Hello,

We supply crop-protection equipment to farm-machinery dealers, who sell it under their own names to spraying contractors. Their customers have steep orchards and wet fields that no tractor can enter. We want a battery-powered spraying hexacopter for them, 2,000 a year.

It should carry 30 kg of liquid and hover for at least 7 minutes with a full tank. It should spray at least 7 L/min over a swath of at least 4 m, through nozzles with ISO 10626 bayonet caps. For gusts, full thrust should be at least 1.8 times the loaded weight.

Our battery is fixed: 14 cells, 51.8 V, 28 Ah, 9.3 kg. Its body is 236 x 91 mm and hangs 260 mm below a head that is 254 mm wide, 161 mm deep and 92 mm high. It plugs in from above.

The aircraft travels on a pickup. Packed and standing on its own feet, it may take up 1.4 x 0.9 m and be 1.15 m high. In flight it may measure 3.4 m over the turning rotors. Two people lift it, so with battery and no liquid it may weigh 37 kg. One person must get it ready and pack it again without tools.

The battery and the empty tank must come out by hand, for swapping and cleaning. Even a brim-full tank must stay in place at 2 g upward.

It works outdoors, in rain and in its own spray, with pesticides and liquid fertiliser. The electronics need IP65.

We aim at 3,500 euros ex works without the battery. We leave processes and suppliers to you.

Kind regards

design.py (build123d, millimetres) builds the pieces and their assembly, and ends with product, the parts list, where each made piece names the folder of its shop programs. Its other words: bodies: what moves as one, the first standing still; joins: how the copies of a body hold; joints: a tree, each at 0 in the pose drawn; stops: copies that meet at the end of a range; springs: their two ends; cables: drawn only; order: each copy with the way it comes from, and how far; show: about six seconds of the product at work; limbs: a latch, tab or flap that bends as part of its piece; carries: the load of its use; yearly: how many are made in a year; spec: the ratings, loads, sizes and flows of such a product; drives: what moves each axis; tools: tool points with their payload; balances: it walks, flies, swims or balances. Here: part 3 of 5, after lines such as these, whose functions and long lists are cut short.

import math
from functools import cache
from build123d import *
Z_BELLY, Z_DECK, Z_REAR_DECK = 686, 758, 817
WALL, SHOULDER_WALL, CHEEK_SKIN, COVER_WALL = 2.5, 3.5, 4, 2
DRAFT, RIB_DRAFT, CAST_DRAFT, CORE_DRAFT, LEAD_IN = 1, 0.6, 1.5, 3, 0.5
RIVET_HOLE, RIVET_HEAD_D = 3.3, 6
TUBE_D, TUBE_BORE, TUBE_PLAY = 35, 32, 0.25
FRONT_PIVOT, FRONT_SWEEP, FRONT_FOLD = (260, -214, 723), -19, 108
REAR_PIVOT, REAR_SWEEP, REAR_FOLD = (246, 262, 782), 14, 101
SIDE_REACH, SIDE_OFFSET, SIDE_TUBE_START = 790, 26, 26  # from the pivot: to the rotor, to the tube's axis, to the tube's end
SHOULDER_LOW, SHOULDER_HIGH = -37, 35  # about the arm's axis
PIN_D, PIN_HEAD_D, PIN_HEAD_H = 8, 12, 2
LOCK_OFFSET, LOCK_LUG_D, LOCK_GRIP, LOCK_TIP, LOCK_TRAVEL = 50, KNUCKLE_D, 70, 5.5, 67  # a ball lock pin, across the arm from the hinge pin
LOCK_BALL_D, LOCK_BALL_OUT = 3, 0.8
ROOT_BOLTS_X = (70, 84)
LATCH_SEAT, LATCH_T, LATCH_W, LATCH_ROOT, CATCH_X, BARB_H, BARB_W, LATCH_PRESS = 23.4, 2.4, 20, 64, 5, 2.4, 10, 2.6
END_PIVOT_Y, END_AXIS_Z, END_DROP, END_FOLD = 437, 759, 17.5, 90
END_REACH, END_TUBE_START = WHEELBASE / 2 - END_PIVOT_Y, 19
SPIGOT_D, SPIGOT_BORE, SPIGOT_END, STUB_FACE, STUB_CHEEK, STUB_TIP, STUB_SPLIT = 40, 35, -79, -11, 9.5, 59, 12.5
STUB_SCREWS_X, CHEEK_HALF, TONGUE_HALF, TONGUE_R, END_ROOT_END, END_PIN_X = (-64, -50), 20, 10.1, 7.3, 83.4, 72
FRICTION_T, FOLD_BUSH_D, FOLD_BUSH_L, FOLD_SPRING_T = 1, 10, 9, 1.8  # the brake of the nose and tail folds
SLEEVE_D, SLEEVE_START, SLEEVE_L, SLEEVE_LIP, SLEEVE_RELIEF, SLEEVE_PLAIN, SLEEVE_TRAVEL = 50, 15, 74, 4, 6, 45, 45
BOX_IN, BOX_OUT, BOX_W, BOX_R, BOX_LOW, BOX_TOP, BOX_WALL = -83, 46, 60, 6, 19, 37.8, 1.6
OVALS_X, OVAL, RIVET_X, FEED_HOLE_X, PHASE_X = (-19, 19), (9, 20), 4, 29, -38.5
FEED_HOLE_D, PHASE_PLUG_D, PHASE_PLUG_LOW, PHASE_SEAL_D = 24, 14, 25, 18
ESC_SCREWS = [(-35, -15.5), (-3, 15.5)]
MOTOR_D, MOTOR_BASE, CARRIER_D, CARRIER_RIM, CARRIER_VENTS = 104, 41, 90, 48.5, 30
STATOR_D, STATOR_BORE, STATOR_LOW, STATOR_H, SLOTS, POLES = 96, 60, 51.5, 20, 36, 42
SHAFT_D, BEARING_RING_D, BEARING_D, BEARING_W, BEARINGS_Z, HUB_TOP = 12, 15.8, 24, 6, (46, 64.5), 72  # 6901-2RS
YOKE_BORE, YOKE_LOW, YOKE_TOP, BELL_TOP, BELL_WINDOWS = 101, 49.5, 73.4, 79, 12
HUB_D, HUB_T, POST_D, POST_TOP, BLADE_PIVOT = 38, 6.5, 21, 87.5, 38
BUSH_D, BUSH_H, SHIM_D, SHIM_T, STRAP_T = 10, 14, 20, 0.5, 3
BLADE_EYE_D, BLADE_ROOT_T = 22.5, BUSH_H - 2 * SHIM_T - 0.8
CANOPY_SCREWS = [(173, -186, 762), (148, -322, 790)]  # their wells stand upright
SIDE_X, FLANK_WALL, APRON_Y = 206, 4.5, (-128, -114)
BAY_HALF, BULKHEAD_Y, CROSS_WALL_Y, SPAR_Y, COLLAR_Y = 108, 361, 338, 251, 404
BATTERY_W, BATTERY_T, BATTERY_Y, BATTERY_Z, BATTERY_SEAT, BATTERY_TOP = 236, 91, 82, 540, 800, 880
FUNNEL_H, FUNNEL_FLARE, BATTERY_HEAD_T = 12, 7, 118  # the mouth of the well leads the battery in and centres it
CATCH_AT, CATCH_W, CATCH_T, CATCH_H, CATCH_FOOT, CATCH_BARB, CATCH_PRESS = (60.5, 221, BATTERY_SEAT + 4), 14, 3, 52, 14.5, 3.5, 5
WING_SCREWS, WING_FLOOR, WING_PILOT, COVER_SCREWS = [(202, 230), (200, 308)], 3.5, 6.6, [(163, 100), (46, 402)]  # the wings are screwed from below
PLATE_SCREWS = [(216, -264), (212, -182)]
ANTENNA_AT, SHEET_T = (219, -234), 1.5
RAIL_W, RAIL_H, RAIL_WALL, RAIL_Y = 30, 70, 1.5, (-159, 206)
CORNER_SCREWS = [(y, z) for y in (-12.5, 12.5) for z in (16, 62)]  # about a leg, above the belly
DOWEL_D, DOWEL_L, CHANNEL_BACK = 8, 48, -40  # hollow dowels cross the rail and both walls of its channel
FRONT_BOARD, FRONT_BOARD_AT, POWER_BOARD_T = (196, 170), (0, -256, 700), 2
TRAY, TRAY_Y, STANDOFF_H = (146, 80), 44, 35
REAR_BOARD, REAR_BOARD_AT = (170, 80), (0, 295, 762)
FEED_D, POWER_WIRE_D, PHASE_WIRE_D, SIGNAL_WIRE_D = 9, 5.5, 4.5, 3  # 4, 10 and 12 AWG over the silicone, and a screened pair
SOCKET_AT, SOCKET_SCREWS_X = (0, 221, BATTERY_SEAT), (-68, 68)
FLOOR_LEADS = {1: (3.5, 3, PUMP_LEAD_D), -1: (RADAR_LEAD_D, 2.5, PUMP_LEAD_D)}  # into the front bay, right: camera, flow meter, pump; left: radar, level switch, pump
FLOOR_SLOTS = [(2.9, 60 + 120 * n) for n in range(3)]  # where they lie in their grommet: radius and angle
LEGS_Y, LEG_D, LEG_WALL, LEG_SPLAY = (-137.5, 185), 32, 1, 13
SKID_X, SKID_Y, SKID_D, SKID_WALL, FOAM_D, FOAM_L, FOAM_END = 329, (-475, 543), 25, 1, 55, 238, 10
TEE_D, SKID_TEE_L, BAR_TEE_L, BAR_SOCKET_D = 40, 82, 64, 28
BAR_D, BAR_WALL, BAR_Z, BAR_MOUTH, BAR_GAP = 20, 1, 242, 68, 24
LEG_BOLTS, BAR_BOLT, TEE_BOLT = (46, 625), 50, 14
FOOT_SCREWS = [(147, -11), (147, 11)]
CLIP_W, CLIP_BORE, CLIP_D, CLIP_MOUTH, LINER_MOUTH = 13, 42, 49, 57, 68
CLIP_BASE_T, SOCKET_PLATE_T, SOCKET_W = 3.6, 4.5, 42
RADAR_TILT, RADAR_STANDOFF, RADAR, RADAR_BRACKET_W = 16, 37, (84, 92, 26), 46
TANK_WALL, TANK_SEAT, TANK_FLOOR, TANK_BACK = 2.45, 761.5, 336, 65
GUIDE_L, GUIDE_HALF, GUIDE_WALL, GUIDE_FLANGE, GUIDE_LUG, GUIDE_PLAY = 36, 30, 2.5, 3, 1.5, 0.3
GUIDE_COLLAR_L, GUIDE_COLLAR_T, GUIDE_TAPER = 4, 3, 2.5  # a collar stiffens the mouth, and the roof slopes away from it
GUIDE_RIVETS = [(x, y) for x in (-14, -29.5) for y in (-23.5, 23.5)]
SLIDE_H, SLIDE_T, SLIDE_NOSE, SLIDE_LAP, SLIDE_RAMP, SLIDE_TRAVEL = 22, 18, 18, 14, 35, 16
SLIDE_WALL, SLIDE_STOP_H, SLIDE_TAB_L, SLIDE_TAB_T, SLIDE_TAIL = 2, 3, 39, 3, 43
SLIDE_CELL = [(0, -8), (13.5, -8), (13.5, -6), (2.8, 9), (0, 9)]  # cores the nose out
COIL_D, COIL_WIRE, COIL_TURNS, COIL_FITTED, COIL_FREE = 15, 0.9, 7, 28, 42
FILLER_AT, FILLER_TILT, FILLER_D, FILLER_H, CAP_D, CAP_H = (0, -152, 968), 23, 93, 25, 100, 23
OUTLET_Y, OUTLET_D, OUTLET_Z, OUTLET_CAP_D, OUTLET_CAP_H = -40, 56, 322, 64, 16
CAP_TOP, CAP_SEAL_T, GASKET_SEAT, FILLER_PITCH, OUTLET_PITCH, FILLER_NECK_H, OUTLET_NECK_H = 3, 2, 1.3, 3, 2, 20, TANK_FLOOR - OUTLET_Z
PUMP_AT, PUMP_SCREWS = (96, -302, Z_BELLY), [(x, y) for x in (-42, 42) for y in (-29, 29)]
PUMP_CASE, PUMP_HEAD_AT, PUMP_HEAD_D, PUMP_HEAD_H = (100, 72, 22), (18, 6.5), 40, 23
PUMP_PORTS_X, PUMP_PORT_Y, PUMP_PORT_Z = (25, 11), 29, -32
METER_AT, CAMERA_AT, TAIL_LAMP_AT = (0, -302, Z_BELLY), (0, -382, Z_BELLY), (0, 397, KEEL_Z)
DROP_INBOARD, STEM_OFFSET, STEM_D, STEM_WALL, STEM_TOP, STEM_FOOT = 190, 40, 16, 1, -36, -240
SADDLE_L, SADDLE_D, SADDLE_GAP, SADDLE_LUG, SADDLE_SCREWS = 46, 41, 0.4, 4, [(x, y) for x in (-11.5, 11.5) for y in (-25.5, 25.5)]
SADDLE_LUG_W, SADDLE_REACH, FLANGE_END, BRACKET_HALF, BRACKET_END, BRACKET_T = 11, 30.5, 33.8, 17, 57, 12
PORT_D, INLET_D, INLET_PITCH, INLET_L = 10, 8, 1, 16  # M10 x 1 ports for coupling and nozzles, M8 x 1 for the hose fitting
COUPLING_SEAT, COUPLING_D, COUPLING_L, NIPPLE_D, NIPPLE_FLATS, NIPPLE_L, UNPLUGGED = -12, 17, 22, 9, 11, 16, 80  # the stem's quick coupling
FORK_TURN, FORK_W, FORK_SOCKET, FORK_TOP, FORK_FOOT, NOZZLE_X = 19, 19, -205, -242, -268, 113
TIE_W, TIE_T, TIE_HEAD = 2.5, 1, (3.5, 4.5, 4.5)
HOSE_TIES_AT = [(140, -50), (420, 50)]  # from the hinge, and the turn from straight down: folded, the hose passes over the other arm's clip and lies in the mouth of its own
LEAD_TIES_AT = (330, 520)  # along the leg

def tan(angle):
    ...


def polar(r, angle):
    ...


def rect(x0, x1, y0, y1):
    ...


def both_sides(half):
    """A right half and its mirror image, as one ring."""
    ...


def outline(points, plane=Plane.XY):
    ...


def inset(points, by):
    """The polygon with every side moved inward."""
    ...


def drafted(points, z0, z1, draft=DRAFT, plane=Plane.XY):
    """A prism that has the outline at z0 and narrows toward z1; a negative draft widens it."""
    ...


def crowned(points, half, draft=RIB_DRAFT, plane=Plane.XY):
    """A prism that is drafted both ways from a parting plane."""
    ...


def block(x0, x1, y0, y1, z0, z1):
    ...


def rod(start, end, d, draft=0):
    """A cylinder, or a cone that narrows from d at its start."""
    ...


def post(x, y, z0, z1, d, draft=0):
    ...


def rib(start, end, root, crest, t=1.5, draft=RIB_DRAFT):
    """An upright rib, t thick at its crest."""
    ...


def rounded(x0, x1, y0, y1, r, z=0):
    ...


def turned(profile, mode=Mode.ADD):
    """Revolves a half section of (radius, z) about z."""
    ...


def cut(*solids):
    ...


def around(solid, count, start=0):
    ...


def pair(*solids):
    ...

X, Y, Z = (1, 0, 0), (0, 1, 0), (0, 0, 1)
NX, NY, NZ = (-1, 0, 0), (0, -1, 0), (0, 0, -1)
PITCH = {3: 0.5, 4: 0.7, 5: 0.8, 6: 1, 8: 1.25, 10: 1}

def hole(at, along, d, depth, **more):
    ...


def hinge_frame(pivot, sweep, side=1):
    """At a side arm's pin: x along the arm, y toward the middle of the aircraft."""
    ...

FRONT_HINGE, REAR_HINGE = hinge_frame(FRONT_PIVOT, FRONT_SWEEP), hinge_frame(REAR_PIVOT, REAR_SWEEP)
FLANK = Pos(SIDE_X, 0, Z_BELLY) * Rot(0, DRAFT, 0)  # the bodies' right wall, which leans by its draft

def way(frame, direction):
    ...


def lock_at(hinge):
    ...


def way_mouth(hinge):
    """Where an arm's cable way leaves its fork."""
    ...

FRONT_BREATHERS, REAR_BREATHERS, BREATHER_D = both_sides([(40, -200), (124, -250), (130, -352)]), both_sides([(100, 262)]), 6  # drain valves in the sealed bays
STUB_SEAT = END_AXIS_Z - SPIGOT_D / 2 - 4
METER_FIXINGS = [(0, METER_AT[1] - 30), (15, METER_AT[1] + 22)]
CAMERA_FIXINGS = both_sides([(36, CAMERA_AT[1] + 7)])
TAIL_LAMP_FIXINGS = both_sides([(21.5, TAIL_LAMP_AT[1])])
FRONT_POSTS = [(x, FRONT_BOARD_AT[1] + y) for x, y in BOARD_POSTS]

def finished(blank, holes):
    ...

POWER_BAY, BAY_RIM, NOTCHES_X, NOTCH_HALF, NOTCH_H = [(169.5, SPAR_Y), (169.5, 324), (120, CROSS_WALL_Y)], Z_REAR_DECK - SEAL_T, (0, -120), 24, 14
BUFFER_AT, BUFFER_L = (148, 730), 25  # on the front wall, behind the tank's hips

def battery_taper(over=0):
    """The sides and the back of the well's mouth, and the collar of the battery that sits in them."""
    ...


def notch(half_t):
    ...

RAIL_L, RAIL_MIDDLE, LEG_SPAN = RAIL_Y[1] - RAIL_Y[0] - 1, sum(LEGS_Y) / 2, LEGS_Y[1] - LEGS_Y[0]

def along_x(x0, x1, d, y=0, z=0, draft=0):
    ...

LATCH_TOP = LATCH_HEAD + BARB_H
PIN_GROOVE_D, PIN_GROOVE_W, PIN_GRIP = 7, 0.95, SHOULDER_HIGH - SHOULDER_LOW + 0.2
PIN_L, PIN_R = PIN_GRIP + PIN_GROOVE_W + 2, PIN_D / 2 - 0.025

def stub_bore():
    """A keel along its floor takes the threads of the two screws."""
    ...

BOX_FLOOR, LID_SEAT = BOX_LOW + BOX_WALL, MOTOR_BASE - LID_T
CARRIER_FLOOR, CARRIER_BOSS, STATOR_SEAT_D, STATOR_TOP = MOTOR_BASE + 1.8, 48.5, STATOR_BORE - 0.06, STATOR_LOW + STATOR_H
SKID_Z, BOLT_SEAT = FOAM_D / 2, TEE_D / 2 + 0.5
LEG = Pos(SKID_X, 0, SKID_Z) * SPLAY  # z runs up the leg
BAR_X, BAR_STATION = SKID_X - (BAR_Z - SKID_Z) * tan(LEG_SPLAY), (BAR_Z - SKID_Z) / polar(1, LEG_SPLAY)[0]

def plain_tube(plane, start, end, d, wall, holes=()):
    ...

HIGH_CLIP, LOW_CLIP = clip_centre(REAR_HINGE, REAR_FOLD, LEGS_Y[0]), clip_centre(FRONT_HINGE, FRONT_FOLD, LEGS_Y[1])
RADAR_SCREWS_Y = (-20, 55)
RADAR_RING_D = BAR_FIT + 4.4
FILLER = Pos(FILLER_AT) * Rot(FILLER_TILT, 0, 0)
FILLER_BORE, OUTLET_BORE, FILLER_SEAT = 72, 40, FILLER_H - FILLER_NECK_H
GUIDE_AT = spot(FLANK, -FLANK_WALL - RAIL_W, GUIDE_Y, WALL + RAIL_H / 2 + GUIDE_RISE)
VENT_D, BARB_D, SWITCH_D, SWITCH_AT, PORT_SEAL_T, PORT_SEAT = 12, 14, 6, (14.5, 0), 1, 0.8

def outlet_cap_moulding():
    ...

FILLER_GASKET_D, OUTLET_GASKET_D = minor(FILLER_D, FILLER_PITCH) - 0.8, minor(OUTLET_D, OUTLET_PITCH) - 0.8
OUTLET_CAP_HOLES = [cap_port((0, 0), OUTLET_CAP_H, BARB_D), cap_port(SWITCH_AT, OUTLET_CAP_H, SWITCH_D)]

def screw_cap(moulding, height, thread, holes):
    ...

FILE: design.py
def make_outlet_cap():
    return screw_cap(outlet_cap_moulding(), OUTLET_CAP_H, OUTLET_D, OUTLET_CAP_HOLES)


def ring(bore, d, height):
    return plain_tube(Plane.XY, 0, height, d, (d - bore) / 2)


def make_filler_gasket():
    return ring(FILLER_BORE, FILLER_GASKET_D, CAP_SEAL_T)


def make_outlet_gasket():
    return ring(OUTLET_BORE, OUTLET_GASKET_D, CAP_SEAL_T)


TANK_PAD, TANK_PAD_AT = (14, 170, TANK_SEAT - Z_BELLY - WALL - RAIL_H), (-4, -40)


def make_tank_pad():
    with BuildPart() as pad:
        with BuildSketch():
            RectangleRounded(*TANK_PAD[:2], 3)
        extrude(amount=TANK_PAD[2])
    return pad.part


GUIDE_INSIDE, GUIDE_ROOF, SLIDE_GRIP = SLIDE_H / 2 + GUIDE_PLAY, SLIDE_T + GUIDE_PLAY, -GUIDE_L - SLIDE_WALL / 2
COIL_SEAT, COIL_Z = -SLIDE_WALL - COIL_FITTED, (GUIDE_ROOF + SLIDE_WALL) / 2


def guide_ends():
    """Both ends lean, where core and cavity meet."""
    return drafted(rect(-GUIDE_L, 0, -RAIL_H, RAIL_H), 0, 2 * GUIDE_ROOF, CORE_DRAFT)


def guide_tunnel():
    with BuildPart() as tunnel:
        add(drafted(rect(-GUIDE_L - 1, 1, -GUIDE_INSIDE, GUIDE_INSIDE), 0, GUIDE_ROOF))
        fillet(tunnel.edges().filter_by(Axis.X).group_by(Axis.Z)[-1], GUIDE_WALL / 2)
    return tunnel.part


def make_latch_guide():
    """Origin on the rail, at the mouth; x forward, z toward the tank. A lug in its roof seats the spring, and a rib stops the latch both ways"""
    outside, top = GUIDE_INSIDE + GUIDE_WALL, GUIDE_ROOF + GUIDE_COLLAR_T
    collar = both_sides([(GUIDE_HALF, 0), (outside + GUIDE_COLLAR_L, top)])
    footprint = [(x, y) for y, x in both_sides([(GUIDE_HALF, 0), (GUIDE_HALF, -GUIDE_COLLAR_L), (outside, -GUIDE_COLLAR_L), (outside, -GUIDE_L)])]
    with BuildPart() as guide:
        add(drafted(footprint, 0, top))
        fillet([guide.edges().sort_by_distance((-GUIDE_COLLAR_L, side * outside, top / 2))[0] for side in (1, -1)], GUIDE_WALL)
        extrude(outline(collar, Plane.YZ), GUIDE_L, both=True, mode=Mode.INTERSECT)
        split(bisect_by=Plane((-GUIDE_COLLAR_L, 0, top)).rotated((0, -GUIDE_TAPER, 0)), keep=Keep.BOTTOM)
        add(drafted(rect(-GUIDE_L, 0, -GUIDE_HALF, GUIDE_HALF), 0, GUIDE_FLANGE))
        seams = guide.edges().group_by(Axis.Z).group(GUIDE_FLANGE)
        fillet(seams.filter_by_position(Axis.X, 1 - GUIDE_L, -1).filter_by_position(Axis.Y, 3 - GUIDE_HALF, GUIDE_HALF - 3), GUIDE_WALL / 2)
        add(guide_ends(), mode=Mode.INTERSECT)
        cut(guide_tunnel())
        for half, low in ((GUIDE_INSIDE + 1, GUIDE_ROOF - SLIDE_STOP_H), (COIL_D / 2, SLIDE_WALL + GUIDE_PLAY)):
            add(drafted(rect(COIL_SEAT - GUIDE_LUG, COIL_SEAT, -half, half), GUIDE_ROOF, low, RIB_DRAFT))
        cut(*[post(x, y, GUIDE_FLANGE, 0, RIVET_HOLE + 0.1) for x, y in GUIDE_RIVETS])
    return guide.part


def make_right_tank_latch():
    """In the frame of its guide, y up. The sinking tank pushes the ramp aside, the flat underside holds it, and a finger under the rail draws the tab aft"""
    half, ramp, tail = SLIDE_H / 2, SLIDE_NOSE - SLIDE_LAP, SLIDE_GRIP - SLIDE_TAB_T
    nose = [(SLIDE_NOSE, -half), (SLIDE_NOSE, half - SLIDE_LAP / tan(SLIDE_RAMP)), (ramp, half)]
    with BuildPart() as cores:
        add([drafted(room, SLIDE_T, SLIDE_WALL, RIB_DRAFT) for room in (SLIDE_CELL, rect(-SLIDE_TAIL - 2, -SLIDE_WALL, SLIDE_WALL - half, half - SLIDE_WALL))])
        fillet(cores.edges().filter_by_position(Axis.Z, 0, SLIDE_T - 1), 0.8)
    with BuildPart() as latch:
        add(drafted([*nose, (tail, half), (tail, -SLIDE_TAB_L), (SLIDE_GRIP, -SLIDE_TAB_L), (SLIDE_GRIP, -half)], 0, SLIDE_T))
        fillet(latch.edges().sort_by_distance((SLIDE_GRIP, -half, SLIDE_T / 2))[0], SLIDE_WALL / 2)
        fillet(latch.edges().group_by(Axis.Z)[-1], GUIDE_WALL / 2 - GUIDE_PLAY)
        add(drafted([(tail + 1, half - 1), (-SLIDE_TAIL, -half), (tail + 1, 1 - SLIDE_TAB_L)], 0, SLIDE_WALL))
        cut(*cores.solids())
        cut(drafted(rect(COIL_SEAT - GUIDE_LUG, COIL_SEAT + SLIDE_TRAVEL, -SLIDE_H, SLIDE_H), GUIDE_ROOF, SLIDE_T - SLIDE_STOP_H, RIB_DRAFT))
    return latch.part


def make_left_tank_latch():
    with BuildPart() as latch:
        mirror(make_right_tank_latch(), Plane.XZ)
    return latch.part


def make_latch_spring():
    return ring(COIL_D - 2 * COIL_WIRE, COIL_D, COIL_FITTED)


SADDLE_TOP = SADDLE_GAP + SADDLE_LUG
INLET_Z = SADDLE_TOP - BRACKET_T / 2
BRACKET = both_sides([(BRACKET_HALF, FLANGE_END + 0.4), (BRACKET_HALF, BRACKET_END - 3), (BRACKET_HALF - 3, BRACKET_END)])


def half_ring(side):
    """Half of the stem's clamp, with two lugs and a flange. The halves stand 0.8 apart, so four screws squeeze the tube."""
    face, top = side * SADDLE_GAP, side * SADDLE_TOP
    lug = both_sides([(SADDLE_LUG_W / 2 - 2.5, -SADDLE_REACH), (SADDLE_LUG_W / 2, 2.5 - SADDLE_REACH), (SADDLE_LUG_W / 2, -15)])
    with BuildPart() as half:
        add(along_x(-SADDLE_L, SADDLE_L, SADDLE_D))
        add(drafted(rect(-SADDLE_L / 2, SADDLE_L / 2, -30, 30), face, side * 30), mode=Mode.INTERSECT)
        add([Pos(x, 0, 0) * drafted(lug, face, top) for x, y in SADDLE_SCREWS if y < 0])
        add(drafted(rect(-BRACKET_HALF, BRACKET_HALF, 15, FLANGE_END), face, top))
        roots = half.edges().filter_by(Axis.X).filter_by_position(Axis.Z, top - 0.1, top + 0.1).filter_by_position(Axis.Y, -SADDLE_D / 2, SADDLE_D / 2)
        fillet(roots, 1.5)
        cut(along_x(-SADDLE_L, SADDLE_L, TUBE_D))
    return half.part


def inlet_cores():
    """They stop short of the upright core; the tapping drill opens the web."""
    return [along_x(side * (BRACKET_HALF + 1), side * 6, INLET_D - 1.4, STEM_OFFSET, INLET_Z, DRAFT) for side in (1, -1)]


@cache
def saddle_moulding():
    """The lower half, with the stem's bracket, cored from below. It has a port at each side, so that it serves right and left arms; a plug closes the outer one."""
    low, roof = SADDLE_TOP - BRACKET_T, SADDLE_TOP - WALL
    duct = along_x(-30, 30, BRACKET_T - 0.4, STEM_OFFSET, INLET_Z) + drafted(rect(-30, 30, STEM_OFFSET - BRACKET_T / 2, STEM_OFFSET + BRACKET_T / 2), INLET_Z, SADDLE_TOP, -DRAFT)
    boss = post(0, STEM_OFFSET, roof + 1, COUPLING_SEAT, PORT_D + 5, DRAFT) - block(-20, 20, 0, FLANGE_END + 1, -1, SADDLE_TOP)
    pocket = drafted(inset(BRACKET, WALL), low - 1, roof) & block(-30, 30, STEM_OFFSET, BRACKET_END, low - 1, roof)
    with BuildPart() as saddle:
        add([half_ring(-1), drafted(BRACKET, -SADDLE_GAP, SADDLE_TOP), drafted([(BRACKET_HALF, 15), *BRACKET[1:-1], (-BRACKET_HALF, 15)], -SADDLE_GAP, low)])
        cut(pocket - duct, drafted(rect(WALL - BRACKET_HALF, BRACKET_HALF - WALL, 10, STEM_OFFSET + 1), low - 1, -SADDLE_GAP - WALL).cut(duct, along_x(-30, 30, SADDLE_D)))
        add([boss, *[post(x, y, -2, -12, 7.5, DRAFT) for x, y in SADDLE_SCREWS]])
        cut(along_x(-SADDLE_L, SADDLE_L, TUBE_D), post(0, STEM_OFFSET, COUPLING_SEAT, roof + 0.3, PORT_D - 1.2, RIB_DRAFT), *inlet_cores())
        cut(*[post(x, y, 0, -10, 2.85, RIB_DRAFT) for x, y in SADDLE_SCREWS])
    return saddle.part


SADDLE_HOLES = [*[hole((side * BRACKET_HALF, STEM_OFFSET, INLET_Z), (-side, 0, 0), INLET_D - INLET_PITCH, 15, tap=INLET_D, tap_depth=8, pitch=INLET_PITCH) for side in (1, -1)],
                hole((0, STEM_OFFSET, COUPLING_SEAT), Z, PORT_D - PITCH[PORT_D], 10.5, tap=PORT_D, tap_depth=8.5, pitch=PITCH[PORT_D])]


def make_stem_saddle():
    return finished(saddle_moulding(), SADDLE_HOLES)


def make_stem_cap():
    gusset = Solid.extrude(outline([(10, SADDLE_GAP), (FLANGE_END - 0.5, SADDLE_GAP), (FLANGE_END - 0.5, SADDLE_TOP), (10, 17)], Plane.YZ.offset(-20)), (40, 0, 0))
    with BuildPart() as cap:
        add([half_ring(1), *[rib((x, 10), (x, FLANGE_END), 2, 18, 2, DRAFT) & gusset for x in (-5, 5)]])
        cut(along_x(-SADDLE_L, SADDLE_L, TUBE_D), *[post(x, y, 0, SADDLE_TOP + 1, 3.9, -DRAFT) for x, y in SADDLE_SCREWS])
    return cap.part


def make_drop_stem():
    return plain_tube(Plane.XY, STEM_FOOT, STEM_TOP, STEM_D, STEM_WALL)


FORK_OUTLINE = [(106, FORK_TOP), (124, FORK_FOOT), (103.5, FORK_FOOT), (100, -251.7), (96, -249.2)]
FORK_CHANNEL = [(104.8, FORK_TOP - 1.8), (118.2, -263.8), (105, -263.8), (102, -250.6), (97, -247.4)]
NOZZLE_BOSS, NOZZLE_BUSH_D, NOZZLE_BUSH_L, WELD_STEP = 9, 13, 10, 0.9


def make_fork_half():
    """Lies on its weld face, y up; two of them close the liquid's channel. The shear joint is a tongue round the right half of the channel and a rebate round the left."""
    about_stem = lambda profile, x=0: Solid.revolve(outline([(x + r, y) for r, y in profile]), 360, Axis((x, 0, 0), Y))
    r, bush, low = STEM_D / 2 + 0.05, NOZZLE_BUSH_D / 2 + 0.05, FORK_FOOT - NOZZLE_BOSS
    seam = inset(both_sides(FORK_CHANNEL), -WELD_STEP)
    with BuildPart() as half:
        add([drafted(both_sides(FORK_OUTLINE), 0, FORK_W / 2), about_stem([(0, FORK_SOCKET + 0.2), (11, FORK_SOCKET - 0.2), (11, FORK_TOP), (8.5, FORK_TOP - 1.5), (0, FORK_TOP - 1.5)])])
        add([about_stem([(0, low), (bush + 1, low), (bush + 2, low + 0.3), (bush + 2, FORK_FOOT + 1), (0, FORK_FOOT + 1)], side * NOZZLE_X) for side in (1, -1)])
        split(bisect_by=Plane.XY)
        add(drafted(seam, 0, -WELD_STEP) & block(0, 200, -300, 0, -5, 5))
        cut(drafted(seam, 0, WELD_STEP) & block(-200, 0, -300, 0, -5, 5))
        cut(drafted(both_sides(FORK_CHANNEL), -WELD_STEP, FORK_W / 2 - 2.1))
        cut(about_stem([(0, FORK_SOCKET + 1), (r + 1.5, FORK_SOCKET + 1), (r, FORK_SOCKET - 0.6), (r, STEM_FOOT), (r - 1.5, STEM_FOOT - 0.05), (r - 1.5, FORK_TOP - 3), (0, FORK_TOP - 3.5)]))
        bore = [(0, low - 1), (bush, low - 1), (bush, low + NOZZLE_BUSH_L), (3, low + NOZZLE_BUSH_L + 0.1), (3, FORK_FOOT + 6), (0, FORK_FOOT + 6.5)]
        cut(*[about_stem(bore, side * NOZZLE_X) for side in (1, -1)])
    return half.part


# ---------------------------------------------------------------- standard parts and bought units
CAP_HEAD = {3: (5.5, 2.5), 4: (7, 3), 5: (8.5, 4)}
BUTTON_HEAD = {3: (5.7, 2), 4: (7.6, 2.5), 5: (9.5, 3), 6: (10.5, 4)}
LOCK_NUT = {4: (7, 3.2, 5), 6: (10, 5.2, 7)}


def socket_screw(d, length, head, key):
    top = head[-1][1]
    with BuildPart() as screw:
        turned([(0, -length), (0.38 * d, -length), (d / 2, 0.12 * d - length), (d / 2, 0), *head, (0, top)])
        with BuildSketch(Plane.XY.offset(top)):
            RegularPolygon(key / 2, 6, major_radius=False)
        extrude(amount=-0.55 * top, mode=Mode.SUBTRACT)
    return screw.part


def cap_screw(d, length):
    head, key = CAP_HEAD[d]
    return socket_screw(d, length, [(head / 2, 0), (head / 2, 0.9 * d), (0.45 * head, d)], key)


def button_screw(d, length):
    head, key = BUTTON_HEAD[d]
    return socket_screw(d, length, [(head / 2, 0), (head / 2, 0.08 * d), (0.455 * head, 0.22 * d), (0.23 * head, 0.55 * d)], key)


def flange_screw(d, length):
    head, key = BUTTON_HEAD[d]
    return socket_screw(d, length, [(1.18 * d, 0), (1.18 * d, 0.2 * d), (0.44 * head, 0.2 * d), (0.23 * head, 0.55 * d)], key)


def tapping_screw(d, length):
    with BuildPart() as screw:
        turned([(0, -length), (0.1 * d, -length), (d / 2, 0.8 * d - length), (d / 2, 0), (0.95 * d, 0), (0.95 * d, 0.48 * d), (0.62 * d, 0.83 * d), (0, 0.83 * d)])
        cut(*around(block(-0.45 * d, 0.45 * d, -0.1 * d, 0.1 * d, 0.4 * d, d), 4)[:2])
    return screw.part


def plain_nut(d, flats, height):
    with BuildPart() as nut:
        with BuildSketch():
            RegularPolygon(flats / 2, 6, major_radius=False)
            Circle(d / 2, mode=Mode.SUBTRACT)
        extrude(amount=height)
    return nut.part


def lock_nut(d):
    flats, metal, height = LOCK_NUT[d]
    with BuildPart() as nut:
        add(plain_nut(d, flats, metal))
        turned([(d / 2, metal), (0.47 * flats, metal), (0.4 * flats, height), (d / 2, height)])
    return nut.part


def flange_nut(d):
    return unit(plain_nut(d, 1.6 * d, 1.1 * d), ring(d, 2.36 * d, 0.2 * d), ring(d, 1.5 * d, 1.4 * d))


def insert(d, length):
    return plain_tube(Plane.XY, -length, 0, d + 1, 0.5)


def dowel(d, length, lead_in):
    with BuildPart() as pin:
        turned([(0, 0), (d / 2 - lead_in, 0), (d / 2, lead_in), (d / 2, length - lead_in), (d / 2 - lead_in, length), (0, length)])
    return pin.part


def unit(*solids, less=()):
    with BuildPart() as part:
        add(list(solids))
        if less:
            cut(*less)
    return part.part


def case(x0, x1, y0, y1, z0, z1, r=3):
    return Solid.extrude(rounded(x0, x1, y0, y1, r, z0), (0, 0, z1 - z0))


def make_e_clip():
    return unit(post(0, 0, 0, 0.9, 14), less=[post(0, 0, 0, 1, PIN_GROOVE_D), Solid.extrude(outline([(0, -2.9), (8, -3.9), (8, 3.9), (0, 2.9)]), Z)])


def blind_rivet(grip):
    """As set, with its bulb behind the work."""
    with BuildPart() as rivet:
        turned([(0.8, 1.4), (RIVET_HEAD_D / 2, 1.4), (RIVET_HEAD_D / 2, 0), (1.6, 0), (1.6, -grip - 0.1), (2.3, -grip - 0.35), (1.6, -grip - 2), (0.8, -grip - 2)])
    return rivet.part


LOCK_BALL_AT = (PIN_R + LOCK_BALL_OUT - LOCK_BALL_D / 2, 0, LOCK_GRIP + 1.35)


def make_lock_pin():
    """Origin on its shoulder; the button under its head lets the ball sink."""
    tip = LOCK_GRIP + LOCK_TIP
    with BuildPart() as pin:
        turned([(0, -12), (3.5, -12), (3.5, -9), (9.5, -9), (9.5, -7), (5.5, -5), (5.5, 0), (PIN_R, 0), (PIN_R, tip - 0.8), (PIN_R - 0.8, tip), (0, tip)])
        cut(along_x(PIN_R - LOCK_BALL_D, PIN_D, LOCK_BALL_D + 0.1, 0, LOCK_BALL_AT[2]))
    return pin.part


def make_lock_ball():
    with BuildPart() as ball:
        with Locations(LOCK_BALL_AT):
            Sphere(LOCK_BALL_D / 2)
    return ball.part


def make_fold_spring():
    """Conical washer DIN 6796, 2.0 high when free; the nut sets it to 3 kN."""
    with BuildPart() as washer:
        turned([(3.2, FOLD_SPRING_T - 1.5), (7, 0), (7, 1.5), (3.6, FOLD_SPRING_T), (3.2, FOLD_SPRING_T)])
    return washer.part


def catch_moulding():
    """An upright leaf on the ear of the battery's socket; its barb snaps into the battery's nose, and a thumb pushes it back."""
    side = [(-2.3, 0), (CATCH_FOOT, 0), (CATCH_FOOT, 4), (CATCH_T + 0.8, 4), (CATCH_T, 5.5), (CATCH_T, CATCH_H + 28), (1.5, CATCH_H + 28), (0, CATCH_H + 23), (0, CATCH_H + 11),
            (-CATCH_BARB, CATCH_H + 1.5), (-CATCH_BARB, CATCH_H), (0, CATCH_H), (0, 7), (-2.3, 4)]
    with BuildPart() as catch:
        add(crowned(side, CATCH_W / 2, RIB_DRAFT, Plane.XZ))
    return catch.part


CATCH_HOLES = [hole((SOCKET_SCREWS_X[1] - CATCH_AT[0], 0, 4), NZ, 3.8, 5)]


def make_battery_catch():
    return finished(catch_moulding(), CATCH_HOLES)


def make_standoff():
    with BuildPart() as standoff:
        with BuildSketch():
            RegularPolygon(2.75, 6, major_radius=False)
        extrude(amount=STANDOFF_H)
        add(post(0, 0, -6, 0, 3))
        cut(post(0, 0, STANDOFF_H - 9, STANDOFF_H, 3))
    return standoff.part


def make_o_ring():
    with BuildPart() as o_ring:
        Torus(TUBE_D / 2 + 1, 1)
    return o_ring.part


def make_bearing_inner():
    with BuildPart() as inner:
        add(ring(SHAFT_D, BEARING_RING_D, BEARING_W))
        cut(Pos(0, 0, BEARING_W / 2 - 1) * ring(BEARING_RING_D - 0.4, BEARING_D, 2))
    return inner.part


def make_bearing_outer():
    with BuildPart() as outer:
        add(ring(BEARING_RING_D + 0.7, BEARING_D, BEARING_W))
        add(Pos(0, 0, BEARING_W / 2 - 0.97) * ring(BEARING_RING_D - 0.36, BEARING_D - 1, 1.94))
    return outer.part


def make_stator():
    """36 teeth with their coils; the three phase leads leave at the bottom."""
    r = STATOR_D / 2
    with BuildPart() as stator:
        turned(rect(STATOR_BORE / 2, 34, STATOR_LOW, STATOR_TOP))
        add(around(block(33, r - 1, -1.2, 1.2, STATOR_LOW, STATOR_TOP) + block(r - 1.5, r - 0.13, -3.4, 3.4, STATOR_LOW, STATOR_TOP) + block(34.5, r - 2, -2.7, 2.7, STATOR_LOW - 1.8, STATOR_TOP + 1.8), SLOTS))
    return stator.part


def make_magnet_ring():
    with BuildPart() as rotor:
        turned(rect(YOKE_BORE / 2, MOTOR_D / 2, YOKE_LOW, YOKE_TOP))
        add(around(block(STATOR_D / 2 + 0.5, YOKE_BORE / 2 + 0.2, -3, 3, STATOR_LOW, STATOR_TOP), POLES))
    return rotor.part


ESC_H, ESC_SLEEVE = 12, 6


def phase_key(z0, z1, play=0):
    return post(PHASE_X, 0, z0, z1, PHASE_PLUG_D + 2 * play) - block(PHASE_X + PHASE_PLUG_D / 2 - 1 + play, 0, -9, 9, z0, z1)


def make_phase_plug():
    """Fixed in the motor's floor; it enters the speed controller as the motor is set down."""
    return unit(phase_key(PHASE_PLUG_LOW, 34), post(PHASE_X, 0, 34, MOTOR_BASE, PHASE_PLUG_D), post(PHASE_X, 0, MOTOR_BASE, MOTOR_BASE + 4, PHASE_PLUG_D - 2.1))


def make_speed_controller():
    return unit(case(-70, 41, -19.5, 19.5, 0, ESC_H), post(FEED_HOLE_X, 0, -ESC_SLEEVE, 0, FEED_HOLE_D - 0.2),
                less=[phase_key(PHASE_PLUG_LOW - BOX_FLOOR - 0.3, ESC_H, 0.3), *[post(x, y, 0, 2, 3.3) for x, y in ESC_SCREWS], *[post(x, y, 2, ESC_H, 7) for x, y in ESC_SCREWS]])


def grommet(d, bore, grip):
    return unit(post(0, 0, -grip, 0, d), post(0, 0, 0, 1.5, d + 3), less=[post(0, 0, -grip, 2, bore)])


def floor_grommet(side):
    """A split plug of foam rubber that closes a hole in the front bay's floor round its three leads."""
    slots = [(*polar(*slot), d) for slot, d in zip(FLOOR_SLOTS, FLOOR_LEADS[side])]
    return unit(post(0, 0, 0, WALL, 16), post(0, 0, -1.5, 0, 19), less=[post(side * x, y, -1.5, WALL, d + 0.1) for x, y, d in slots])


def cable_plug(d, slots):
    """A split plug of foam rubber round cables that run along x; slots are y, z and diameter."""
    return unit(along_x(-3, 3, d), less=[along_x(-3, 3, size + 0.1, y, z) for y, z, size in slots])


def make_nose_grommet():
    return unit(cable_plug(SPIGOT_D, HARNESS_SLOTS) & WAYS[4].inverse() * ENDS[0] * stub_bore())


def notch_block(slots):
    return unit(notch(2), less=[rod((x, -2, -NOTCH_H / 2), (x, 2, -NOTCH_H / 2), d + 0.1) for x, d in slots])


def cable_tie(tube_d, lead_d, out):
    """Drawn tight round a tube along z and a lead beside it, and cut off at its head."""
    with BuildPart() as tie:
        with BuildSketch():
            wrap = math.degrees(math.acos((tube_d - lead_d) / 2 / out))
            (x, y), (u, v) = polar(tube_d / 2, wrap), polar(lead_d / 2, wrap)
            with BuildLine():
                ThreePointArc((x, y), (-tube_d / 2, 0), (x, -y))
                Line((x, -y), (out + u, -v))
                ThreePointArc((out + u, -v), (out + lead_d / 2, 0), (out + u, v))
                Line((out + u, v), (x, y))
            inside = make_face()
            offset(amount=TIE_T)
            add(inside, mode=Mode.SUBTRACT)
        extrude(amount=TIE_W / 2, both=True)
        with Locations(Rot(0, 0, wrap) * Pos(tube_d / 2, -TIE_HEAD[1])):
            Box(*TIE_HEAD, align=(Align.MIN, Align.CENTER, Align.CENTER))
    return tie.part


def make_drain_valve():
    return unit(post(0, 0, -WALL, 0, BREATHER_D), post(0, 0, 0, 2, 11, 40), less=[post(0, 0, -WALL, 1, 3.5)])


def make_tank_buffer():
    return unit(post(0, 0, -5, 0, BREATHER_D), post(0, 0, 0, BUFFER_L, 20, 8))


FLAT_LUG, UPRIGHT_LUG = (24, 0, 11), (0, 12, 17)  # where the lead leaves


def terminal(start, mouth):
    return unit(post(0, 0, 0, 5, 16), case(-6, max(6, start[0] + 1), -6, max(6, start[1]), 5, 7.5, 2), Pos(0, 0, 7.5) * plain_nut(1, 10, 4), post(0, 0, 0, 11.5, 6), rod(start, mouth, 11))

def make_battery():
    """Origin under the head, at the middle of the front face."""
    half, top, low = BATTERY_W / 2, BATTERY_TOP - BATTERY_SEAT, BATTERY_Z - BATTERY_SEAT
    nose = Solid.extrude(outline([(110, 35), (158, 35), (158, 62), (152, 74), (140, top - 2), (110, top - 2)], Plane.YZ.offset(-60)), (120, 0, 0))
    with BuildPart() as battery:
        add([case(-half, half, 0, 33, low, 0, 6), case(-half, half, 33.8, BATTERY_T, low + 6, 0, 6), block(1 - half, half - 1, 20, 50, low + 7, 0)])
        extrude(outline(both_sides([(half + 2, 0), (half + 9, 8), (half + 9, 104), (half, BATTERY_HEAD_T)])), top)
        add([nose, *[case(x - 16, x + 16, 42, 76, top, top + 12) for x in (-97, 97)], block(-82, 82, 47, 71, top + 5, top + 9), block(-20, 20, 157, 161, 50, 58)])
        add(Pos(0, -BATTERY_Y, -BATTERY_SEAT) * battery_taper())
        cut(*pair(Pos(0, -BATTERY_Y, -BATTERY_SEAT) * Pos(CATCH_AT) * block(-CATCH_BARB - 0.5, 0, -CATCH_W / 2 - 1, CATCH_W / 2 + 1, CATCH_H - 0.3, CATCH_H + 11)))
        cut(block(-50.5, 50.5, 129.5, 148.5, 35, 51), *[block(x, x + 6, 16, 20, top - 0.6, top) for x in (-40, -30, -20, -10)], post(20, 18, top - 0.6, top, 12))
    return battery.part


POLE_X, POLE_Z = 12, BAY_RIM - NOTCH_H / 2 - BATTERY_SEAT
COLLAR_SEAT, COLLAR_H, COLLAR_BORE = 32, 3.8, (-53, 53, -11.5, 11.5)  # a step round the socket's blades, and the foam on it


def make_socket_pole():
    """Ten blades of 60 A on a busbar; one lead leaves it aft and one downward."""
    return unit(block(7, 49.5, -2, 2, 30, 34.5), block(POLE_X - 5, POLE_X + 5, -2, 2, 0, 30),
                *[block(7.4 + 4.5 * k, 8.6 + 4.5 * k, -9.5, 9.5, 34.5, 50) for k in range(10)])


def make_socket_collar():
    """Foam round the blades; the battery's head squeezes it by 0.8."""
    return unit(case(-58, 58, -16, 16, COLLAR_SEAT, COLLAR_SEAT + COLLAR_H), less=[case(*COLLAR_BORE, COLLAR_SEAT, COLLAR_SEAT + COLLAR_H)])


def make_battery_socket():
    return unit(case(-58, 58, -16, 16, 0, COLLAR_SEAT), case(*COLLAR_BORE, 20, 34.5), case(-75, 75, -8, 8, 0, 4), less=[*pair(make_socket_pole(), rod((POLE_X, 2, POLE_Z), (POLE_X, 16, POLE_Z), FEED_D + 0.2)), *[post(x, 0, 0, 4, 3.9) for x in SOCKET_SCREWS_X]])


def make_pump():
    """Hangs from z = 0: the flat case of motor and controller, and the round head under it. The inlet is at -x, and the two outlets look aft."""
    (length, width, height), r = PUMP_CASE, PUMP_HEAD_D / 2
    low = -height - PUMP_HEAD_H
    head = Solid.revolve(outline([(0, low), (r - 6, low), (r, low + 6), (r, -height), (0, -height)], Plane.XZ), 360, Axis.Z)
    with BuildPart() as pump:
        add(case(-length / 2, length / 2, -width / 2, width / 2, -height, 0, 8))
        fillet(pump.edges().group_by(Axis.Z)[0], 7)
        add([Pos(PUMP_HEAD_AT) * head, along_x(-62, -40, 15.5, 0, -14), *[rod((x, PUMP_HEAD_AT[1], PUMP_PORT_Z), (x, PUMP_PORT_Y, PUMP_PORT_Z), 11.5) for x in PUMP_PORTS_X]])
        cut(*[post(x, y, -4, 0, 3.9) for x, y in PUMP_SCREWS], *[post(x, y, -height, -4, 8.5) for x, y in PUMP_SCREWS])
        cut(*[post(*PUMP_HEAD_AT, *room) for room in ((-17, -6, 46.8), (-38.2, -2.8, 6.06), (-34.2, -25.8, 20), (-3, 0, 3))])
        cut(along_x(-62, -51, 12.2, 0, -14))
    return pump.part


def make_left_pump():
    """The same pump in its left-hand build."""
    with BuildPart() as pump:
        mirror(make_pump(), Plane.YZ)
    return pump.part


def make_pump_rotor():
    return unit(post(0, 0, -16.8, -6.2, 46), post(0, 0, -38, -3, 6), post(1.5, 0, -34, -26, 16))


def make_flow_meter():
    """Its two outlets plug into the pumps with O-rings; the inlet is a push-in port for the 12 mm hose."""
    ears = [(x, y - METER_AT[1]) for x, y in METER_FIXINGS]
    return unit(post(0, 0, -26, 0, 34), case(-20, 20, -36, 28, -4, 0, 5), along_x(-44, 44, 12, 0, -14), rod((0, 0, -14), (0, 35, -14), 17),
                less=[rod((0, 20, -14), (0, 35, -14), 12.2), *[post(*at, -4, 0, 3.9) for at in ears]])


def make_camera():
    ears = [(x, y - CAMERA_AT[1]) for x, y in CAMERA_FIXINGS]
    lamps = [rod((x, -22, -13.2), (x, -2, -13.2), 26) - rod((x, -22, -13.2), (x, -20, -13.2), 20) for x in (-33, 33)]
    return unit(case(-44, 44, -12, 13, -4, 0), case(-22, 22, -16, 10, -24, 0), *lamps, rod((0, -23, -12), (0, -10, -12), 14), less=[post(*at, -4, 0, 3.9) for at in ears])


def make_tail_lamp():
    return unit(case(-27, 27, -10, 11, -4, 0), case(-14, 14, -12, 12, -11, 0), less=[post(x, 0, -4, 0, 3.9) for x, _ in TAIL_LAMP_FIXINGS])


RADAR_PLUG = (-26, -32)


def make_radar():
    wide, high, deep = RADAR
    box = Solid.extrude(Plane.YZ.offset(RADAR_STANDOFF) * rounded(-32, high - 32, -wide / 2, wide / 2, 6), (deep, 0, 0))
    return unit(box, block(RADAR_STANDOFF, RADAR_STANDOFF + 2, 55, high - 25, -20, 20), along_x(-14, RADAR_STANDOFF, 8, *RADAR_PLUG), along_x(-30, -14, 12, *RADAR_PLUG),
                less=[along_x(RADAR_STANDOFF, RADAR_STANDOFF + 10, 4, y) for y in RADAR_SCREWS_Y])


def make_antenna():
    with BuildPart() as antenna:
        turned([(0, -8), (4, -8), (4, 0), (7, 0), (7, 45), (14, 47), (14, 52), (10, 54), (10, 85.5), (9, 86.5), (0, 86.5)])
    return antenna.part


def module(length, width, height):
    return unit(case(-length / 2, length / 2, -width / 2, width / 2, 0, height, min(3, length / 3)))


def connector(length, width, height):
    """A keyed plug in its socket; the cable leaves the origin along x."""
    key = height / 3
    section = [(-width / 2, -height / 2), (width / 2, -height / 2), (width / 2, height / 2 - key), (width / 2 - key, height / 2), (-width / 2, height / 2)]
    return unit(Solid.extrude(outline(section, Plane.YZ), (-length, 0, 0)))


def make_vent():
    return unit(post(0, 0, -12, 0, VENT_D), post(0, 0, 0, 3, 16), post(0, 0, 3, 5, 34), post(0, 0, 5, 9, 16, 10), less=[post(0, 0, -12, 2.6, 6), along_x(-9, 9, 1.5, 0, 1.5)])


def make_outlet_fitting():
    """Socket of a self-closing coupling, with a thumb latch, and a mesh basket inside the tank."""
    return unit(post(0, 0, -41, 0, BARB_D), post(0, 0, 0, 5, 18), block(-13, -7, -5, 5, 1.5, 5), less=[post(0, 0, -39, 6, 9), *[block(-8, 8, -2.5, 2.5, z, z + 7) for z in (-38, -29, -20)]])


def make_hose_nipple():
    """The coupling's other half, crimped to the hose."""
    return unit(post(0, 0, -9, 5, 8.9), post(0, 0, 5, 12, 14), less=[post(0, 0, -9, 12, 7)])


def make_level_switch():
    return unit(post(0, 0, -30, 10, SWITCH_D), post(0, 0, 0, 3, 9))


def make_sensor_connector():
    return unit(post(0, 0, 3, 17, 9), less=[post(0, 0, 3, 10.2, SWITCH_D + 0.1)])


def make_hose_fitting():
    """Origin on its sealing face, the thread along -z."""
    return unit(post(0, 0, -6, 0, INLET_D), plain_nut(5, 12, 6), post(0, 0, 0, INLET_L, 11.5), less=[post(0, 0, -6, INLET_L, 5)])


def make_port_plug():
    return socket_screw(INLET_D, 6, [(5.5, 0), (5.5, 2)], 4)


def make_stem_coupling():
    """Origin on its sealing face, the thread along +z."""
    return unit(post(0, 0, 0, 7, PORT_D), Pos(0, 0, -5) * plain_nut(5, 15, 5), post(0, 0, -COUPLING_L, -5, COUPLING_D),
                less=[post(0, 0, -COUPLING_L, 7, 5), post(0, 0, -COUPLING_L, NIPPLE_L - COUPLING_L + 0.3, NIPPLE_D), Pos(0, 0, -COUPLING_L) * plain_nut(5, NIPPLE_FLATS, 6.3)])


def make_stem_nipple():
    """The coupling's other half, bonded into the stem; its hexagon keeps the fork from turning."""
    collar, bore = STEM_TOP - COUPLING_SEAT, STEM_D - 2 * STEM_WALL
    return unit(post(0, 0, collar, NIPPLE_L - COUPLING_L, NIPPLE_D - 0.1), Pos(0, 0, -COUPLING_L) * plain_nut(5, NIPPLE_FLATS - 0.1, 6), post(0, 0, collar, -COUPLING_L, STEM_D),
                post(0, 0, collar - 15, collar, bore - 0.1), less=[post(0, 0, collar - 15, 0, 5), post(0, 0, collar - 15, collar - 1, 10)])


def make_nozzle_body():
    """With its anti-drip valve at +x."""
    with BuildPart() as body:
        add([post(0, 0, -50, -NOZZLE_BOSS - PORT_SEAT, 15), post(0, 0, -20, -1, PORT_D), along_x(0, 13, 12, 0, -21)])
        revolve(outline([(12, 0), (12, 9), (15, 12), (23, 12), (27, 6), (27, 0)], Plane.XY.offset(-21)), Axis((0, 0, -21), X))
        cut(post(0, 0, -50, 6, 5), *[Pos(0, 0, -21) * along_x(13, 26, 5, *polar(13, 45 * k + 22.5)) for k in range(8)])
    return body.part


def make_nozzle_cap():
    """Bayonet cap, ISO 10626."""
    wings = Solid.extrude(outline(both_sides([(12, -41), (18.5, -47), (18.5, -59), (8, -59)]), Plane.XZ.offset(-3)), (0, -6, 0))
    return unit(post(0, 0, -52, -40, 26), post(0, 0, -60, -52, 20), wings, less=[post(0, 0, -50, -40, 15), post(0, 0, -60, -50, 10)])


def make_nozzle_tip():
    return unit(post(0, 0, -62, -50, 10), post(0, 0, -62, -65, 10, 30), less=[post(0, 0, -63, -50, 4), block(-6, 6, -0.6, 0.6, -66, -62.5)])


# ---------------------------------------------------------------- where each copy sits
def facing(at, direction):
    """A fastener whose head bears at a point and looks along a direction."""
    return Plane(at, z_dir=direction).location


def each(frames, *places):
    return [frame * place for frame in frames for place in places]


def upright(frame):
    return frame if way(frame, Z)[2] > 0 else frame * Rot(180, 0, 0)


ARMS = ["front right", "front left", "rear right", "rear left", "nose", "tail"]
HANDS = [-1, -1, 1, 1, 1, -1]  # neighbours turn opposite ways; mirrored sides would leave a third of the yaw and roll control
BLADE_SET = [(3.5, 0), (-3.5, -7), (3.5, 0), (-3.5, -7), (4, 0), (-4, -8)]  # of the folded blades, from the arm's line
SIDES = (1, -1)
HINGES = [hinge_frame(pivot, sweep, side) for pivot, sweep in ((FRONT_PIVOT, FRONT_SWEEP), (REAR_PIVOT, REAR_SWEEP)) for side in SIDES]
SOCKETS = [upright(hinge * Pos(0, -SIDE_OFFSET, 0)) for hinge in HINGES]
ENDS = [Rot(0, 0, turn) * Pos(END_PIVOT_Y, 0, END_AXIS_Z - END_DROP) for turn in (-90, 90)]
PODS = [*each(SOCKETS, Pos(SIDE_REACH, 0, 0)), *each(ENDS, Pos(END_REACH, 0, END_DROP))]
PIVOTS = each(PODS, *[Pos(0, side * BLADE_PIVOT, POST_TOP) for side in SIDES])
BLADES = [pivot * Pos(0, 0, SHIM_T + BLADE_ROOT_T / 2) * Rot(0, 0, 180 + BLADE_SET[k // 2][k % 2]) for k, pivot in enumerate(PIVOTS)]
MIDDLE_SIDE = [round(way(hinge, Z)[2]) for hinge in HINGES]  # which side of an arm looks toward the middle of the aircraft
SADDLES = [pod * Pos(-DROP_INBOARD, 0, 0) * Rot(0, 0, 90 - 90 * side) for pod, side in zip(PODS, MIDDLE_SIDE)]
STEMS = [pod * Pos(-DROP_INBOARD, side * STEM_OFFSET, 0) for pod, side in zip(PODS, MIDDLE_SIDE)]
FORKS = [stem * Rot(0, 0, side * FORK_TURN + turn) for stem, side in zip(STEMS, MIDDLE_SIDE) for turn in (0, 180)]
NOZZLES = each(FORKS, Pos(NOZZLE_X, 0, FORK_FOOT))
CORNERS = [Pos(0, y, 0) * Rot(0, 0, turn) for y in LEGS_Y for turn in (0, 180)]
RAILS = [Pos(0, RAIL_MIDDLE, 0) * Rot(0, 0, turn) * FLANK * Pos(-FLANK_WALL - RAIL_W / 2, 0, WALL + RAIL_H / 2) for turn in (0, 180)]
GUIDES = [Plane((side * GUIDE_AT[0], *GUIDE_AT[1:]), x_dir=NY, z_dir=way(rail, NX)).location for side, rail in zip(SIDES, RAILS)]
BARS = [Pos(0, y, BAR_Z) * Rot(0, 0, turn) for y, turn in zip(LEGS_Y, (0, 180))]
RADARS = each(BARS, Plane((0, 0, 0), x_dir=(0, *polar(-1, RADAR_TILT)), z_dir=NX).location)
BAR_TEES = each(CORNERS, Pos(BAR_X, 0, BAR_Z))
LAMPS = each(PODS, Plane((BOX_OUT, 0, 0), x_dir=Y, z_dir=X).location)
PUMPS = [Pos(side * PUMP_AT[0], *PUMP_AT[1:]) for side in SIDES]
SQUEEZED_SEAL = 0.85 * CAP_SEAL_T
FILLER_CAP = FILLER * Pos(0, 0, FILLER_H + SQUEEZED_SEAL + CAP_TOP - CAP_H)
OUTLET = Pos(0, OUTLET_Y, OUTLET_Z) * Rot(0, 180, 0)
OUTLET_FACE = OUTLET * Pos(0, 0, SQUEEZED_SEAL + CAP_TOP)
PORTS = {"Vent": FILLER_CAP * Pos(0, 0, CAP_H), "Strainer": OUTLET_FACE, "Sensor": OUTLET_FACE * Pos(SWITCH_AT)}
FRONT_TOP, REAR_TOP = FRONT_BOARD_AT[2] + POWER_BOARD_T, REAR_BOARD_AT[2] + POWER_BOARD_T
TRAY_TOP = FRONT_TOP + STANDOFF_H + SHEET_T
# Plugs on the boards: x and y of the cable's exit, and the way it leaves: an angle along the board, or None for upward
POWER_PLUG, SMALL_PLUG, SIGNAL_PLUG = (30, 21, 10), (18, 12, 5), (12, 22, 7)
ARM_PLUGS = [(36, -203, 0), (-36, -203, 180), (76, 305, 0), (-76, 305, 180), (0, -329, None), (0, 316, 90)]
SIGNAL_PLUGS = [(-76, 278, 180), (-78, -226, 180), (0, -256, None)]
SMALL_PLUGS = [*[(side * 86, y, None) for y in (-182, -194, -206) for side in SIDES], (86, -285, None), (86, -303, None), (-86, -294, None), (-65, 326, None), (23.5, 330, None)]
CONTROLLER_AT, POWER_MODULE_AT, RADIO_AT, PAD_T = (0, -212), (30, -294), (-30, -294), 3
CONTROLLER, RADIO = (73, 46, 18), (40, 52, 14)
STUB_SCREWS = [facing((x, 0, STUB_SEAT - END_AXIS_Z + END_DROP), NZ) for x in STUB_SCREWS_X]
CROSS_BOLTS = [LEG * facing((-BOLT_SEAT, 0, 0), NX), LEG * facing((-BOLT_SEAT, 0, LEG_BOLTS[0]), NX), *[LEG * facing((0, -BOLT_SEAT, s), NY) for s in (BAR_STATION + TEE_BOLT, LEG_BOLTS[1])]]
GEAR_BOLTS = each(CORNERS, *CROSS_BOLTS)
BAR_BOLTS = each(BAR_TEES, facing((-BAR_BOLT, -BAR_SOCKET_D / 2 - 0.5, 0), NY))
CHEEK_SEAT, BUSH_SEAT = CHEEK_HALF - 0.28, TONGUE_HALF + FRICTION_T
FOLD_BOLTS = each(ENDS, Plane((0, -BUSH_SEAT - FOLD_BUSH_L, 0), x_dir=X, z_dir=NY).location)
ROOT_BOLTS = each(SOCKETS, *[Pos(x, 0, LATCH_TOP) for x in ROOT_BOLTS_X])
CORNER_BOLTS = each(CORNERS, *[FLANK * facing((CHANNEL_BACK + DOWEL_L, y, z), X) for y, z in CORNER_SCREWS])
LOCKS = [Pos(lock_at(hinge)) * Pos(0, 0, SHOULDER_HIGH - LOCK_GRIP) for hinge in HINGES]
COUPLINGS = each(STEMS, Pos(0, 0, COUPLING_SEAT))
HOSE_TIES = [[socket * Plane((x, 0, 0), x_dir=NZ, z_dir=X).location * Rot(0, 0, -side * turn) for x, turn in HOSE_TIES_AT] for socket, side in zip(SOCKETS, MIDDLE_SIDE)]
LEAD_TIES = [[corner * LEG * Pos(0, 0, at) * Rot(0, 0, 180) for at in LEAD_TIES_AT] for corner in CORNERS[1::2]]
# Where cables pass the walls of the sealed bays, x outward, and where each lies there: y, z, diameter
WAYS = [*[Pos(side * x, *way_mouth(hinge)[1:]) * Rot(0, 0, 90 - 90 * side) for hinge, x in ((FRONT_HINGE, 182.5), (REAR_HINGE, POWER_BAY[0][0])) for side in SIDES],
        ENDS[0] * Pos(SPIGOT_END + 4, 0, END_DROP), Pos(0, CROSS_WALL_Y, END_AXIS_Z + 6) * Rot(0, 0, 90)]
HARNESS_SLOTS = [(2.9, 0, POWER_WIRE_D), (-2.9, 0, POWER_WIRE_D), (0, 3.6, SIGNAL_WIRE_D)]
FEED_SLOTS, COAX_SLOTS, LOOM_SLOT, LAMP_SLOT = [(4.8, -9, FEED_D), (-4.8, -9, FEED_D)], [(1.5, 11, 2.5), (-1.5, 11, 2.5)], (-4.5, -10, 6), (-8, 6.5, 2.5)
TAIL_RISE = 4  # the tail harness clears the edge of its board
NOTCH_SLOTS = [[(POLE_X, FEED_D), (-POLE_X, FEED_D)], [(-5, 6), (6, 4)]]


def nut_on(bolts, grip):
    return each(bolts, Pos(0, 0, -grip) * Rot(180, 0, 0))


def under(points, z):
    return [facing((x, y, z), NZ) for x, y in points]


def plugged(plugs, size):
    tops = [(x, y, FRONT_TOP if y < 0 else REAR_TOP, turn) for x, y, turn in plugs]
    return [Plane((x, y, z + size[0]), x_dir=Z, z_dir=Y).location if turn is None else Pos(x, y, z + size[2] / 2) * Rot(0, 0, turn) for x, y, z, turn in tops]


def over(points, z):
    return [Pos(x, y, z) for x, y in points]


PLACES = {
    "Front body": [Pos()], "Rear body": [Pos()], "Canopy": [Pos()], "Canopy seal": [Pos()], "Rear cover": [Pos()], "Rail": RAILS,
    "Corner dowel": each(CORNERS, *[FLANK * facing((CHANNEL_BACK, y, z), X) for y, z in CORNER_SCREWS]),
    "Corner screw": CORNER_BOLTS, "Corner nut": nut_on(CORNER_BOLTS, DOWEL_L),
    "Foot insert": each(CORNERS, *under(FOOT_SCREWS, Z_BELLY)), "Foot screw": each(CORNERS, *under(FOOT_SCREWS, Z_BELLY - SOCKET_PLATE_T + 0.09)),
    "Insert": [*[Pos(at) for at in both_sides(CANOPY_SCREWS)], *over(FRONT_POSTS, FRONT_BOARD_AT[2])],
    "Canopy screw": [Pos(x, y, z + COVER_WALL) for x, y, z in both_sides(CANOPY_SCREWS)],
    "Cover screw": [*over(both_sides(COVER_SCREWS), Z_REAR_DECK + COVER_WALL), *under(both_sides(WING_SCREWS), Z_REAR_DECK - WING_FLOOR)],
    "Shoulder plate": [Pos(0, 0, Z_DECK), Pos(0, 0, Z_DECK + SHEET_T) * Rot(0, 180, 0)], "Plate screw": over(both_sides(PLATE_SCREWS), Z_DECK + SHEET_T),
    "Antenna": over(both_sides([ANTENNA_AT]), Z_DECK + SHEET_T), "Antenna nut": under(both_sides([ANTENNA_AT]), Z_DECK),
    "Tank pad": [rail * Pos(TANK_PAD_AT[0], side * TANK_PAD_AT[1], RAIL_H / 2) for side, rail in zip(SIDES, RAILS)],
    "Latch guide": GUIDES, "Right tank latch": GUIDES[:1], "Left tank latch": GUIDES[1:],
    "Latch spring": each(GUIDES, facing((COIL_SEAT, 0, COIL_Z), X)), "Guide rivet": each(GUIDES, *over(GUIDE_RIVETS, GUIDE_FLANGE)),
    # landing gear
    "Leg socket": CORNERS, "Leg": each(CORNERS, LEG), "Skid tee half": each(CORNERS, LEG, LEG * Rot(0, 0, 180)),
    "Right tee half": BAR_TEES, "Left tee half": BAR_TEES, "Crossbar": BARS,
    "Skid": [Pos(side * SKID_X, 0, SKID_Z) * Rot(0, -side * LEG_SPLAY, 0) for side in SIDES],
    "Skid sleeve": [facing((side * SKID_X, y - end * FOAM_L, SKID_Z), (0, end, 0)) for y, end in zip(SKID_Y, (-1, 1)) for side in SIDES],
    "Gear bolt": GEAR_BOLTS, "Gear nut": nut_on(GEAR_BOLTS, 2 * BOLT_SEAT), "Crossbar bolt": BAR_BOLTS, "Crossbar nut": nut_on(BAR_BOLTS, BAR_SOCKET_D + 1),
    "High clip": each(CORNERS[:2], FLANK), "Low clip": each(CORNERS[2:], FLANK),
    "Clip liner": [corner * FLANK * Pos(x, CLIP_W / 2, z) * Rot(90, 0, 0) for corner, (x, z) in zip(CORNERS, [HIGH_CLIP] * 2 + [LOW_CLIP] * 2)],
    "Radar bracket": RADARS, "Radar": RADARS, "Radar screw": each(RADARS, *[facing((RADAR_STANDOFF - 2.5, y, 0), NX) for y in RADAR_SCREWS_Y]),
    "Bracket rivet": each(RADARS, *[facing((-RADAR_RING_D / 2, 0, z), NX) for z in (-8, 8)]),
    # arms
    "Side root": HINGES, "Latch": SOCKETS, "Root bolt": ROOT_BOLTS, "Root nut": nut_on(ROOT_BOLTS, LATCH_TOP + LATCH_SEAT), "Side tube": PODS[:4],
    "Hinge pin": [Pos(hinge.position) * Pos(0, 0, SHOULDER_HIGH) for hinge in HINGES],
    "Pin clip": [Pos(hinge.position) * Pos(0, 0, SHOULDER_HIGH - PIN_GRIP - 0.92) for hinge in HINGES],
    "Stub": ENDS, "Stub screw": each(ENDS, *STUB_SCREWS), "End root": ENDS, "End tube": PODS[4:],
    "Fold bolt": FOLD_BOLTS, "Fold nut": nut_on(FOLD_BOLTS, FOLD_BUSH_L + BUSH_SEAT + CHEEK_SEAT + FOLD_SPRING_T), "Tube pin": each(ENDS, facing((END_PIN_X, -20, END_DROP), Y)),
    "Lock sleeve": each(ENDS, facing((SLEEVE_START, 0, END_DROP), X)), "Sleeve O-ring": each(ENDS, facing((END_ROOT_END + 0.8, 0, END_DROP), X)),
